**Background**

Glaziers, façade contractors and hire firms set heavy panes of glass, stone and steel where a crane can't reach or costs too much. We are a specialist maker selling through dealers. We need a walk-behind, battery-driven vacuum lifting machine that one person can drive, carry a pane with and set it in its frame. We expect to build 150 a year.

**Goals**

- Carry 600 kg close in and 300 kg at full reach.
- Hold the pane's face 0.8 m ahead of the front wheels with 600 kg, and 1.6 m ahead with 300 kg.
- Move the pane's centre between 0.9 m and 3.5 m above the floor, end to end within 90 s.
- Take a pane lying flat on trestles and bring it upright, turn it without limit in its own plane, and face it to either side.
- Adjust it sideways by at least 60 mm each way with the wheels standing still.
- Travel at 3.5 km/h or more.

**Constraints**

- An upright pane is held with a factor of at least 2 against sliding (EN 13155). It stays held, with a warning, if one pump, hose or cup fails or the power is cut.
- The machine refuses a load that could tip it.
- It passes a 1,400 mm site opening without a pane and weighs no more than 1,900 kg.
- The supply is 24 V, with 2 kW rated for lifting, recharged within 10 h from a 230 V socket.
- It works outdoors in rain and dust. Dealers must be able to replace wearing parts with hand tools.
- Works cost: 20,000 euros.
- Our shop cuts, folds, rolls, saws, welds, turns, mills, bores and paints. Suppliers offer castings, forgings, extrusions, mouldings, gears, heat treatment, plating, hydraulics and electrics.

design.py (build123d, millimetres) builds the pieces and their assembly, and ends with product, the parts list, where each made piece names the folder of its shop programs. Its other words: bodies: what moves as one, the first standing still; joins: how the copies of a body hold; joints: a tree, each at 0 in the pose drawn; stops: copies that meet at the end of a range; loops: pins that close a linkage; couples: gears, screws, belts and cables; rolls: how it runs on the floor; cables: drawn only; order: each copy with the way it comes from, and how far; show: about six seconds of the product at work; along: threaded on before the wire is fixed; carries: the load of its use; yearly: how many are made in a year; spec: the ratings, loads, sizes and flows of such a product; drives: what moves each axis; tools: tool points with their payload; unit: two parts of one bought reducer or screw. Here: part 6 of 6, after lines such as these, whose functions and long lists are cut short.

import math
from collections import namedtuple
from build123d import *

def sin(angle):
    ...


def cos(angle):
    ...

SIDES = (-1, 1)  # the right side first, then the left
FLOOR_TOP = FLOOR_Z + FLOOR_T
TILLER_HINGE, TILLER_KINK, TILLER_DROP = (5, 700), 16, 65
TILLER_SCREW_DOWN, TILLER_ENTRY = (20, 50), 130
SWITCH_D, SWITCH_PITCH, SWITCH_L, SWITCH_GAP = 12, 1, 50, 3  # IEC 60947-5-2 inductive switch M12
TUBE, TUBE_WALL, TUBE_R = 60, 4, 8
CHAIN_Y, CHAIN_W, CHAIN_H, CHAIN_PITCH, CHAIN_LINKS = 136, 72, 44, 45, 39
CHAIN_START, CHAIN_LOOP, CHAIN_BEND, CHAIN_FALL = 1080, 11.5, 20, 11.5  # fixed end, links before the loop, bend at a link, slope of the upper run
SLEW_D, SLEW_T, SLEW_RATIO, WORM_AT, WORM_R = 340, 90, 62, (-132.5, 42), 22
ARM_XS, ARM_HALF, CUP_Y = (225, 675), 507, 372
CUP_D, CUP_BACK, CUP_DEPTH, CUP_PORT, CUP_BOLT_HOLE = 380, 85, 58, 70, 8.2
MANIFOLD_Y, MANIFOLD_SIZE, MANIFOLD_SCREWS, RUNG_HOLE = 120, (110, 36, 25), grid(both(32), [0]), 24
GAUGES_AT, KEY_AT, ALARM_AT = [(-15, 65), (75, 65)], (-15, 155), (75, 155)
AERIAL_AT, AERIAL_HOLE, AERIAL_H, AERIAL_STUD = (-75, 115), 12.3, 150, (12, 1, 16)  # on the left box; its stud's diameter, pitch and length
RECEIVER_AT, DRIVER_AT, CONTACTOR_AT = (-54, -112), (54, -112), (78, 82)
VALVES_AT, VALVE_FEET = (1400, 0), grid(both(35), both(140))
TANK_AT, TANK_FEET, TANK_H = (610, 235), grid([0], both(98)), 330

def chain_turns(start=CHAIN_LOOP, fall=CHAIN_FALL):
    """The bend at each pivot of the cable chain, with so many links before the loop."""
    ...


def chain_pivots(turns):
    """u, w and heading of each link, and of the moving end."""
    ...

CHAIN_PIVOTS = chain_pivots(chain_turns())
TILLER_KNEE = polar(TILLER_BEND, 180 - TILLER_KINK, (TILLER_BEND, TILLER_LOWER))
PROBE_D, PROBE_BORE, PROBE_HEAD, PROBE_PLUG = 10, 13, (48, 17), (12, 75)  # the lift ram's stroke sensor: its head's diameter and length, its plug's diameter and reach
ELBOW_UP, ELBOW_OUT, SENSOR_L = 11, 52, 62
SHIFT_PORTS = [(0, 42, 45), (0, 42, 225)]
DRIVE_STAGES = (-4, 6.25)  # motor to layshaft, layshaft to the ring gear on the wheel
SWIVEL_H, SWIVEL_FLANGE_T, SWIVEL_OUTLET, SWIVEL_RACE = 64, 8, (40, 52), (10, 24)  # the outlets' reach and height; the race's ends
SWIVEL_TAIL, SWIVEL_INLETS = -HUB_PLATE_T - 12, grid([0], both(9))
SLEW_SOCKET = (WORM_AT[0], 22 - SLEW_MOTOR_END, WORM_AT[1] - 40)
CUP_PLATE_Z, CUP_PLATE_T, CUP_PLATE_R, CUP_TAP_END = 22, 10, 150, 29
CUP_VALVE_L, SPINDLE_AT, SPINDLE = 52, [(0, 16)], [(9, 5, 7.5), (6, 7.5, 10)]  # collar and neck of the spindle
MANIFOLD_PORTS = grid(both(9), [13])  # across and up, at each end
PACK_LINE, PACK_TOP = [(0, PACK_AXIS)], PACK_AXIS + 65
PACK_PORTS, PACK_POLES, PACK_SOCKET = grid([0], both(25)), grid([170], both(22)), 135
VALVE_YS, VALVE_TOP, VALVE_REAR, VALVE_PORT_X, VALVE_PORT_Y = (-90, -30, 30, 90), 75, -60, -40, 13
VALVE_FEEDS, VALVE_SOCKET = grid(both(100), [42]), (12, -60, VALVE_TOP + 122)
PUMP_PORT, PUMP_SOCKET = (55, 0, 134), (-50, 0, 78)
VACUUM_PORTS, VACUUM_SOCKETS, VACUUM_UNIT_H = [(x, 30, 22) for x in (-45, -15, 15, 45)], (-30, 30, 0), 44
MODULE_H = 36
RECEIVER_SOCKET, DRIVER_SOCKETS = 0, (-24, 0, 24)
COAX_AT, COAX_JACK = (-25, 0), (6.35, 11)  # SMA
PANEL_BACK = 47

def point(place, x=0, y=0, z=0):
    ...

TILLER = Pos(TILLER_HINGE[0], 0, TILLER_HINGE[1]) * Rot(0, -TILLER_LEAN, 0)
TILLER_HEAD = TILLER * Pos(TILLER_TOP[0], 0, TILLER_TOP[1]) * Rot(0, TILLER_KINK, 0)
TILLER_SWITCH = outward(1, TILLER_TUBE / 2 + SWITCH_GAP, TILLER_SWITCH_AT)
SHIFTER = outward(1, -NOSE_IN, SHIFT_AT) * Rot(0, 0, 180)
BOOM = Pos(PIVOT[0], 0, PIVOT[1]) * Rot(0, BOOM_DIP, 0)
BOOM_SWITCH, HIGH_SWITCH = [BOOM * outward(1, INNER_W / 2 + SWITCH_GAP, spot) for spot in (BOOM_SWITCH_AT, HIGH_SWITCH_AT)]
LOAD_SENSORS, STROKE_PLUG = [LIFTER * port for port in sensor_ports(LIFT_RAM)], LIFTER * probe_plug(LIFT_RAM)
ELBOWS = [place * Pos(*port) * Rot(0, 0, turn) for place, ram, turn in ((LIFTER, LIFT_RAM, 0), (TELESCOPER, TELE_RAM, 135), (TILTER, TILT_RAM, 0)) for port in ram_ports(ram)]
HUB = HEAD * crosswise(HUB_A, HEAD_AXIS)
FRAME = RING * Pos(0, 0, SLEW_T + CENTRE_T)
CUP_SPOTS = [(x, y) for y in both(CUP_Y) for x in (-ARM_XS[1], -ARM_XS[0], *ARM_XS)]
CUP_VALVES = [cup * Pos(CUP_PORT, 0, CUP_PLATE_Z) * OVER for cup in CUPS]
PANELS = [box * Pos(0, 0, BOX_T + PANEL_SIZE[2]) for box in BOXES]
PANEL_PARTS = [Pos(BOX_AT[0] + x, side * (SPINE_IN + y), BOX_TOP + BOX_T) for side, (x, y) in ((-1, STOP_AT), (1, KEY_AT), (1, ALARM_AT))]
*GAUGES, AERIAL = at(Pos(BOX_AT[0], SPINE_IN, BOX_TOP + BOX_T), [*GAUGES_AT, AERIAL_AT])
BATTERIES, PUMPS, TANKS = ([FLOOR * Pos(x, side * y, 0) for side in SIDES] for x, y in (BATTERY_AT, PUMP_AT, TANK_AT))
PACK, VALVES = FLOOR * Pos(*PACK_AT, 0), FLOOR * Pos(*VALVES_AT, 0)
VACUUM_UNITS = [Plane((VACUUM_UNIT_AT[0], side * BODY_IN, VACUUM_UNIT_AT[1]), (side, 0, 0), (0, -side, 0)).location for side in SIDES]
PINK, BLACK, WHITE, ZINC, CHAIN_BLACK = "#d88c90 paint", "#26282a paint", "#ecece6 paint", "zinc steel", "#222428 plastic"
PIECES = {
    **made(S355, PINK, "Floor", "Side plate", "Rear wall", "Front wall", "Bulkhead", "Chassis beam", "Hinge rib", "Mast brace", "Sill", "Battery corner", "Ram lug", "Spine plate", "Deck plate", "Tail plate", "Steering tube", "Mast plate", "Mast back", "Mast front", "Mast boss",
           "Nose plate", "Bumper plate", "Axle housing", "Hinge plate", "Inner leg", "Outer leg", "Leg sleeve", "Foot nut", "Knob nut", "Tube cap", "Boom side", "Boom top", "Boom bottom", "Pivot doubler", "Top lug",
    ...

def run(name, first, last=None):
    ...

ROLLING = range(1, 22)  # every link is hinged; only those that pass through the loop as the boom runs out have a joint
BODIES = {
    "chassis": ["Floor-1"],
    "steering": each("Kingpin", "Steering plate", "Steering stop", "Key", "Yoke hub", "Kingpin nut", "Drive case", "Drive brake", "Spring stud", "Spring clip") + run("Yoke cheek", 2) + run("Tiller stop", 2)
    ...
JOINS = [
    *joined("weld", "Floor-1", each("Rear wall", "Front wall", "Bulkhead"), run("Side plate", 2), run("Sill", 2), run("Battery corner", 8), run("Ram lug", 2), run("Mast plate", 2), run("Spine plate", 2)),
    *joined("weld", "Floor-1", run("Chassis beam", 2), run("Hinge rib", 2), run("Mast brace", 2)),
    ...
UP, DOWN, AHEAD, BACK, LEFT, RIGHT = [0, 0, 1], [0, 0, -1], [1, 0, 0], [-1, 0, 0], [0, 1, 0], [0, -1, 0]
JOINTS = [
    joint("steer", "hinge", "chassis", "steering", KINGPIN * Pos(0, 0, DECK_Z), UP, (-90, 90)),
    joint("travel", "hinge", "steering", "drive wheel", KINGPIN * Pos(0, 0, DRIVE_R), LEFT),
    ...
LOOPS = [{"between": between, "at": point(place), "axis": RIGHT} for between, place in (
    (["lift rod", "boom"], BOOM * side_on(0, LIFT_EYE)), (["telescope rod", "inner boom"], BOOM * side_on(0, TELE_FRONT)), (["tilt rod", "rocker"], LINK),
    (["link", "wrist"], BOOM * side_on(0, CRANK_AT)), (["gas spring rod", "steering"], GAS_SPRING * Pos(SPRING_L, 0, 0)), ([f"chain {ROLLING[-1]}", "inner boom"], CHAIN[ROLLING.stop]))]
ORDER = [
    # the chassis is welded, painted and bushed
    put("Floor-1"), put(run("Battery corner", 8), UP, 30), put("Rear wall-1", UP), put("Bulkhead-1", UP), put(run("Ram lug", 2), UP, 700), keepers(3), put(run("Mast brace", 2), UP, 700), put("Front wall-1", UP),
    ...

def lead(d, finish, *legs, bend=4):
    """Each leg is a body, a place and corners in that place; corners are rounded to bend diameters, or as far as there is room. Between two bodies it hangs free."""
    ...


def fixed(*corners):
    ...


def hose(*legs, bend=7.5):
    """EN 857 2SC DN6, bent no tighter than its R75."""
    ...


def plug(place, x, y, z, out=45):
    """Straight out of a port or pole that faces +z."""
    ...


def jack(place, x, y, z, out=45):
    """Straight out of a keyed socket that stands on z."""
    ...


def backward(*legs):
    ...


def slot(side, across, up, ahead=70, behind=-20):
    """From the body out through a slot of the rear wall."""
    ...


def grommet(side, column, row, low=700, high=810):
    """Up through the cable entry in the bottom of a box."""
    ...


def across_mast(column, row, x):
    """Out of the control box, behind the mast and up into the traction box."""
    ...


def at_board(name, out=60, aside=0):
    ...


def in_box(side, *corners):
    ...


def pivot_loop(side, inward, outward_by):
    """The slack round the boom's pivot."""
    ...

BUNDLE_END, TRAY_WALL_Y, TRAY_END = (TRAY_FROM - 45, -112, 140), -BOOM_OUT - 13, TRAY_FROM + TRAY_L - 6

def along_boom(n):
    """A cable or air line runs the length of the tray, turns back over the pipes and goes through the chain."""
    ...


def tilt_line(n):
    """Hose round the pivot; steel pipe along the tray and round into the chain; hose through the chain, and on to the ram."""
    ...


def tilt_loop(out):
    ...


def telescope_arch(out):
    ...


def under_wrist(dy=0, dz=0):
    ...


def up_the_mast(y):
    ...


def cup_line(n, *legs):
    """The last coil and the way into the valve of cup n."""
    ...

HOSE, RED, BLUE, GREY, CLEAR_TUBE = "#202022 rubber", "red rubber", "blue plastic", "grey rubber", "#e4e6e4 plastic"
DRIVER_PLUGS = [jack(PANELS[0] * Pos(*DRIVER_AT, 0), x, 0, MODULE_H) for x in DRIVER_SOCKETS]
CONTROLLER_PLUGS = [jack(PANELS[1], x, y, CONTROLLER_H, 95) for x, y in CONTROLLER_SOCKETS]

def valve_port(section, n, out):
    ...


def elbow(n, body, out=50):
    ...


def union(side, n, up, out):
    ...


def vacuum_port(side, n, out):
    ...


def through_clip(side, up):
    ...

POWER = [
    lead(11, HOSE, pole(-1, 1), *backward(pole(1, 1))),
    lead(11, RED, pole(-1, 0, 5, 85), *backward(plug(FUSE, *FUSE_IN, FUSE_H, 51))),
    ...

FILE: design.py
SIGNALS = [
    lead(6, GREY, at_board("stop", 90), *backward(("chassis", PANEL_PARTS[0], (0, 0, -PANEL_BACK), (0, 0, -PANEL_BACK - 60)))),
    lead(5, GREY, at_board("contactor", 35), in_box(-1, (25, CONTACTOR_AT[1], 35), (CONTACTOR_AT[0] - 22, CONTACTOR_AT[1], 35))),
    lead(8, GREY, at_board("receiver", 75), *backward(jack(PANELS[0] * Pos(*RECEIVER_AT, 0), RECEIVER_SOCKET, 0, MODULE_H, 34))),
    lead(5, HOSE, plug(PANELS[0] * Pos(*RECEIVER_AT, 0), *COAX_AT, MODULE_H + COAX_JACK[1], 115), *across_mast(-1, 2, 160), in_box(1, (-45, 0, 178)),
         ("chassis", AERIAL, (0, 0, -AERIAL_STUD[2] - 50), (0, 0, -AERIAL_STUD[2])), bend=5),  # coax
    lead(5, GREY, at_board("slewing", 85), *backward(DRIVER_PLUGS[2])),
    lead(6, GREY, at_board("key", 145), *across_mast(-1, 1, 138), *backward(("chassis", PANEL_PARTS[1], (0, 0, -PANEL_BACK), (0, 0, -PANEL_BACK - 40)))),
    lead(5, GREY, at_board("alarm", 160), *across_mast(0, 2, 131), *backward(("chassis", PANEL_PARTS[2], (0, 0, -PANEL_BACK), (0, 0, -PANEL_BACK - 40)))),
    lead(5, GREY, at_board("traction", 130), *across_mast(2, 0, 124), *backward(CONTROLLER_PLUGS[2])),
    lead(8, HOSE, ("tiller", TILLER_HEAD, (0, 0, 40), (0, 0, -110)), ("tiller", TILLER, (TILLER_KNEE[0] - 8, 0, TILLER_KNEE[1] - 15), (-11, 0, 250), (-11, 0, TILLER_ENTRY), (85, 0, TILLER_ENTRY)),
         fixed((95, 60, 720), (150, 170, 630)), grommet(1, -2, 0, 640), *backward(CONTROLLER_PLUGS[0]), bend=3.2),
    lead(5, HOSE, ("steering", TILLER_SWITCH, (0, 0, SWITCH_L), (0, 0, SWITCH_L + 25)), fixed((40, 110, 640), (150, 185, 615)), grommet(1, -2, 1, 625), *backward(CONTROLLER_PLUGS[3])),
    lead(10, GREY, jack(VALVES, *VALVE_SOCKET, 45), fixed((1290, -60, 480), (800, -125, 680)), slot(-1, 15, 12), grommet(-1, 0, -1, 705), *backward(at_board("valves", 119))),
    lead(5, GREY, jack(PACK, PACK_SOCKET, 0, PACK_TOP, 100), fixed((800, -110, 650)), slot(-1, 27, 12), grommet(-1, 1, -1, 705), *backward(at_board("pump", 119))),
    lead(8, GREY, jack(VACUUM_UNITS[0], VACUUM_SOCKETS[0], 0, VACUUM_UNIT_H, 32), fixed((688, -306, 660)), slot(-1, -25, 12), grommet(-1, 0, -2, 705), *backward(at_board("vacuum A", 115))),
    lead(8, GREY, jack(VACUUM_UNITS[1], VACUUM_SOCKETS[1], 0, VACUUM_UNIT_H, 32), fixed((688, 306, 660), (470, 120, 690), (470, -100, 700)), slot(-1, 44, -2, 45), grommet(-1, -1, -1, 700),
         *backward(at_board("vacuum B", 122))),
    *[lead(6, GREY, jack(VACUUM_UNITS[side > 0], VACUUM_SOCKETS[side < 0], 0, VACUUM_UNIT_H, 22), fixed((628, side * 316, 545)), *backward(jack(PUMPS[side > 0], *PUMP_SOCKET, 260))) for side in SIDES],
    lead(5, GREY, ("lift barrel", LOAD_SENSORS[0], (0, 0, SENSOR_L), (0, 0, SENSOR_L + 40)), fixed((600, -185, 600)), slot(-1, -44, -2), grommet(-1, 2, -1, 700), *backward(at_board("load", 112, 5))),
    lead(5, GREY, ("lift barrel", LOAD_SENSORS[1], (0, 0, SENSOR_L), (0, 0, SENSOR_L + 30)), fixed((590, -130, 660)), slot(-1, -38, 6), grommet(-1, 1, -2, 695), *backward(at_board("load", 104))),
    lead(5, GREY, ("lift barrel", STROKE_PLUG, (0, 0, PROBE_PLUG[1]), (0, 0, PROBE_PLUG[1] + 35)), fixed((490, -20, 610), (500, -100, 680)), slot(-1, 33, -1), grommet(-1, -1, -2, 695), *backward(at_board("load", 96, -5))),
    lead(5, HOSE, at_board("boom", 152), *backward(grommet(-1, 2, 1, 690)), fixed((170, -135, 680), (165, 20, 690), (100, 84, 770), (93, 84, 985)), *pivot_loop(1, 46, 0),
         ("boom", BOOM_SWITCH, (-60, 0, SWITCH_L + 22), (0, 0, SWITCH_L + 22), (0, 0, SWITCH_L)), bend=3.2),
    lead(5, HOSE, at_board("boom", 140, -5), *backward(grommet(-1, 1, 2, 690)), fixed((170, -135, 674), (165, 20, 684), (106, 84, 770), (99, 84, 985)), *pivot_loop(1, 58, 0),
         ("boom", BOOM, (240, 112, 88), (360, 112, 88)), ("boom", HIGH_SWITCH, (-60, 0, SWITCH_L + 22), (0, 0, SWITCH_L + 22), (0, 0, SWITCH_L)), bend=3.2),
    lead(8, HOSE, DRIVER_PLUGS[0][:3], *backward(grommet(-1, 1, 0, 700, 799)), fixed((170, -120, 660), (105, -84, 720), (105, -84, 985)), *pivot_loop(-1, 9, 0), *along_boom(0),
         *under_wrist(-8, 0), ("hub", HUB, (*SLEW_SOCKET[:2], -110), SLEW_SOCKET), bend=3.2),
]
# Between parts that stand still the oil runs in steel pipe, EN 10305-4, 12 x 1.5 and 8 x 1.5.
OIL = [
    *[lead(12, ZINC, plug(PACK, *port, PACK_TOP, 65), fixed((1190, y, 388), (1260, y, FLOOR_TOP + z), (VALVES_AT[0] + VALVE_REAR, y, FLOOR_TOP + z)), bend=3.2) for port, (y, z) in zip(PACK_PORTS, VALVE_FEEDS)],
    *[lead(8, ZINC, valve_port(3, n, 85 - 20 * n), fixed((1405, 125, 318 - 20 * n), (1530, 120, 318 - 20 * n)), *backward(("chassis", SHIFTER, port, (0, port[1] + 61 - 20 * n, port[2]))), bend=3.2) for n, port in enumerate(SHIFT_PORTS)],
    *[hose(valve_port(1, n, 270), elbow(1 - n, "lift barrel", 185), bend=8.5) for n in (0, 1)],
    *[hose(valve_port(section, n, 290), fixed((800, side * (150 + 22 * n), 640)), slot(side, side * (5 + 22 * n), -12, 90, -45), *backward(union(side, n, -1, 225 + 100 * (side > 0))), bend=9)
      for side, section in ((-1, 0), (1, 2)) for n in (0, 1)],
    *[hose(union(1, n, 1, 40), *pivot_loop(1, 30, 13 * n - 6.5), telescope_arch(13 * n - 6.5), ("telescope barrel", ELBOWS[2 + n], (ELBOW_OUT, 0, ELBOW_UP))) for n in (0, 1)],
    *tilt_line(0), *tilt_line(1),
]
VACUUM = [line for n, side in enumerate(SIDES) for line in (
    lead(8, BLUE, vacuum_port(side, 3, 40), *backward(plug(PUMPS[n], *PUMP_PORT, 190))),
    lead(8, BLUE, vacuum_port(side, 2, 55), *backward(plug(TANKS[n], 0, 0, TANK_H, 77))),
    lead(6, BLUE, vacuum_port(side, 1, 118), through_clip(side, 4), fixed((455, side * 290, 680), (455, 90 + 110 * n, 710)), slot(1, 22 + 9 * n, 12, 40), grommet(1, n, 0, 705),
         in_box(1, (GAUGES_AT[n][0], -50, 110), (GAUGES_AT[n][0], -70, GAUGES_AT[n][1] - 6)), ("chassis", GAUGES[n], (0, 0, -44)), bend=3.2),
    lead(8, HOSE, vacuum_port(side, 0, 110), through_clip(side, -3.5), fixed((440, side * 290, 660), (450, -200 + 150 * n, 690)), slot(-1, 12 + 10 * n, -12, 45), up_the_mast(-106 + 11 * n), *pivot_loop(-1, 7, 16 * n - 8),
         *along_boom(1 + n), *under_wrist(4, 9 * n - 4), ("hub", HUB, *[(x, SWIVEL_INLETS[n][1], z) for x, z in ((-130, -75), (0, -75), (0, SWIVEL_TAIL))]), bend=3.2),
    lead(8, HOSE, ("frame", FRAME, (0, side * SWIVEL_OUTLET[0], SWIVEL_OUTLET[1]), (0, side * MANIFOLD_Y, SWIVEL_OUTLET[1]), (0, side * MANIFOLD_Y, MANIFOLD_SIZE[2])), bend=3.2))]
# The circuits alternate like a chessboard: each has two inner and two outer cups, set diagonally, so a short pane on the inner four hangs on both.
for sx in SIDES:
    for half in SIDES:  # the lower manifold, then the upper
        sy, mouth, up, level = sx * half, sx * MANIFOLD_SIZE[0] / 2, MANIFOLD_PORTS[1][1], TUBE / 2 + 4.5 * half
        inner, outer = (CUP_SPOTS.index((sx * x, row * CUP_Y)) for x, row in zip(ARM_XS, (sy, -sy)))
        inner_y, outer_y = (half * (MANIFOLD_Y + way * MANIFOLD_PORTS[1][0]) for way in (sx, -sx))
        reach = sx * (100 + 14 * (sx < 0 < sy))
        rise = [(reach, inner_y, 76)] if sy == half else [(reach, half * 45, 76), (reach, sy * 125, 76)]
        VACUUM += [cup_line(inner, ("frame", FRAME, (mouth, inner_y, up), (reach, inner_y, up), *rise, (sx * 140, sy * 215, 72))),
                   cup_line(outer, ("frame", FRAME, (mouth, outer_y, up), (sx * 150, outer_y, up), (sx * 158, 0, level), (sx * 520, 0, level), (sx * 548, -5 * sy, level), (sx * 585, -5 * sy, 17),
                                    *[(sx * (585 + 38 * cos(90 * k)), -sy * (10 + 7 * k), 55 + 38 * sin(90 * k)) for k in range(14)], (sx * 590, -sy * 215, 72)))]
# Spiral wrap holds the lines together where they hang free.
SLEEVES = [lead(36, HOSE, fixed((105, -140, 975), (95, -125, 1030)), *pivot_loop(-1, 2, 0), ("boom", BOOM, BUNDLE_END), bend=3.5),
           lead(30, CLEAR_TUBE, *under_wrist()), lead(34, HOSE, ("inner boom", BOOM, (1900, -124, 163)), tilt_loop(0), ("inner boom", BOOM, (1900, -72, 496)), bend=3.5),
           lead(30, HOSE, *pivot_loop(1, 30, 0), telescope_arch(0), ("boom", BOOM, (495, 38, 463)), bend=3.2)]
CABLES = POWER + SIGNALS + OIL + VACUUM + SLEEVES


def telescope(stroke):
    """The boom run out so far, with the cable chain rolled after it; four of its pivots are left to settle."""
    start, fall, last = CHAIN_LOOP, CHAIN_FALL, ROLLING[-1]
    for _ in range(60):
        turns = chain_turns(start, fall)
        turns = turns[:last] + [sum(turns[last:])]
        u, w, _ = chain_pivots(turns)[-1]
        start += (u - CHAIN_PIVOTS[last + 1][0] - stroke) / (2 * CHAIN_PITCH)
        fall += (w - CHAIN_PIVOTS[last + 1][1]) / 12
    return {"telescope": stroke, **{f"chain {k}": round(turns[k] - chain_turns()[k], 2) for k in ROLLING if k not in (12, 13, 14, last)}}


SHOW_STROKES = range(0, 631, 2 * CHAIN_PITCH)
product = {
    "name": "Vacuum glazing robot, 600 kg, eight cups",
    "yearly": 150,
    "pieces": PIECES,
    "bodies": BODIES,
    "joins": JOINS,
    "joints": JOINTS,
    "loops": LOOPS,
    "stops": [{"joint": "steer", "at": 90, "between": ["Steering stop-1", "Spine plate-2"]}, {"joint": "steer", "at": -90, "between": ["Steering stop-1", "Spine plate-1"]},
              {"joint": "tiller", "at": 0, "between": ["Tiller tube-1", "Tiller stop-1"]}, {"joint": "tiller", "at": TILLER_DROP, "between": ["Tiller tube-1", "Tiller stop-2"]}],
    "couples": [{"follows": "travel gear", "drive": "travel", "ratio": DRIVE_STAGES[1], "between": ["Drive gear-1", "Drive rim-1"], "unit": True},
                {"follows": "travel motor", "drive": "travel gear", "ratio": DRIVE_STAGES[0], "between": ["Drive rotor-1", "Drive gear-1"], "unit": True},
                {"follows": "worm", "drive": "rotate", "ratio": SLEW_RATIO, "between": ["Slewing worm-1", "Slewing ring-1"], "unit": True}],
    "rolls": {"along": AHEAD, "wheels": [["travel", "Drive tyre-1"], ["right wheel", "Front tyre-1"], ["left wheel", "Front tyre-3"]], "driven_by": "travel"},
    # The rams are rated at 160 bar and peak at the relief valve's 180, on their lever as drawn. Over the whole range the rated load asks 120 bar of the lift and 138 of the tilt.
    # The speeds are those that the board sets on the flow valve; the side shift's port relief makes its push no greater than its pull.
    # A ram has no brake: its load-holding valves hold it, and the valve block's closed centre holds the side shift
    "drives": [{"joint": "travel", "by": ["Drive case-1", "Drive rotor-1"], "rated": 140, "peak": 420, "speed": 425, "brake": True},
               {"joint": "side shift", "by": ["Shift ram barrel-1", "Shift ram rod-1"], "rated": 20000, "peak": 22600, "speed": 15, "brake": True},
               {"joint": "lift", "by": ["Lift ram barrel-1", "Lift ram rod-1"], "rated": 32500, "peak": 36600, "speed": 2.3, "brake": True},
               {"joint": "telescope", "by": ["Telescope ram barrel-1", "Telescope ram rod-1"], "rated": 34000, "peak": 38500, "speed": 27, "brake": True},
               {"joint": "tilt", "by": ["Tilt ram barrel-1", "Tilt ram rod-1"], "rated": 10400, "peak": 11700, "speed": 5.5, "brake": True},
               {"joint": "rotate", "by": ["Slewing motor-1", "Slewing worm-1"], "rated": 620, "peak": 1200, "speed": 9, "brake": True}],
    # 600 kg is the rating with the boom in, 300 kg at full stroke. With the pane upright the load limit trips at 690 and 345 kg over the whole lift, at 0.54 of the tipping load or less.
    "tools": [{"on": "Centre plate-1", "at": point(FRAME, z=CUP_BACK + CUP_DEPTH), "payload_kg": 600}],
    "carries": [{"on": run("Cup plate", 8), "newtons": 5900}],
    "cables": CABLES,
    "order": ORDER,
    "show": [{"move": {"travel": 200, "tiller": 35, "tilt": -20, **telescope(0)}, "seconds": 1.2},
             {"move": {"lift": 45, "tilt": -65, "side shift": 50, "tiller": 0}, "seconds": 1.6},
             *[{"move": {**telescope(stroke), "rotate": stroke / 7}, "seconds": 0.2, "steady": True} for stroke in [*SHOW_STROKES[1:], *SHOW_STROKES[-2::-1]]],
             {"move": {"lift": 0, "tilt": 0, "side shift": 0, "travel": 0}, "seconds": 1.6}],
    "spec": {"grams": 1650000, "volts": 24, "watts": 2000,
             "flows": [{"of": "air", "bar": 0.6, "in": point(CUP_VALVES[0], z=-CUP_PLATE_T + 0.5), "out": point(CUP_VALVES[0], z=CUP_VALVE_L - 2), "bore": 6}]},
}
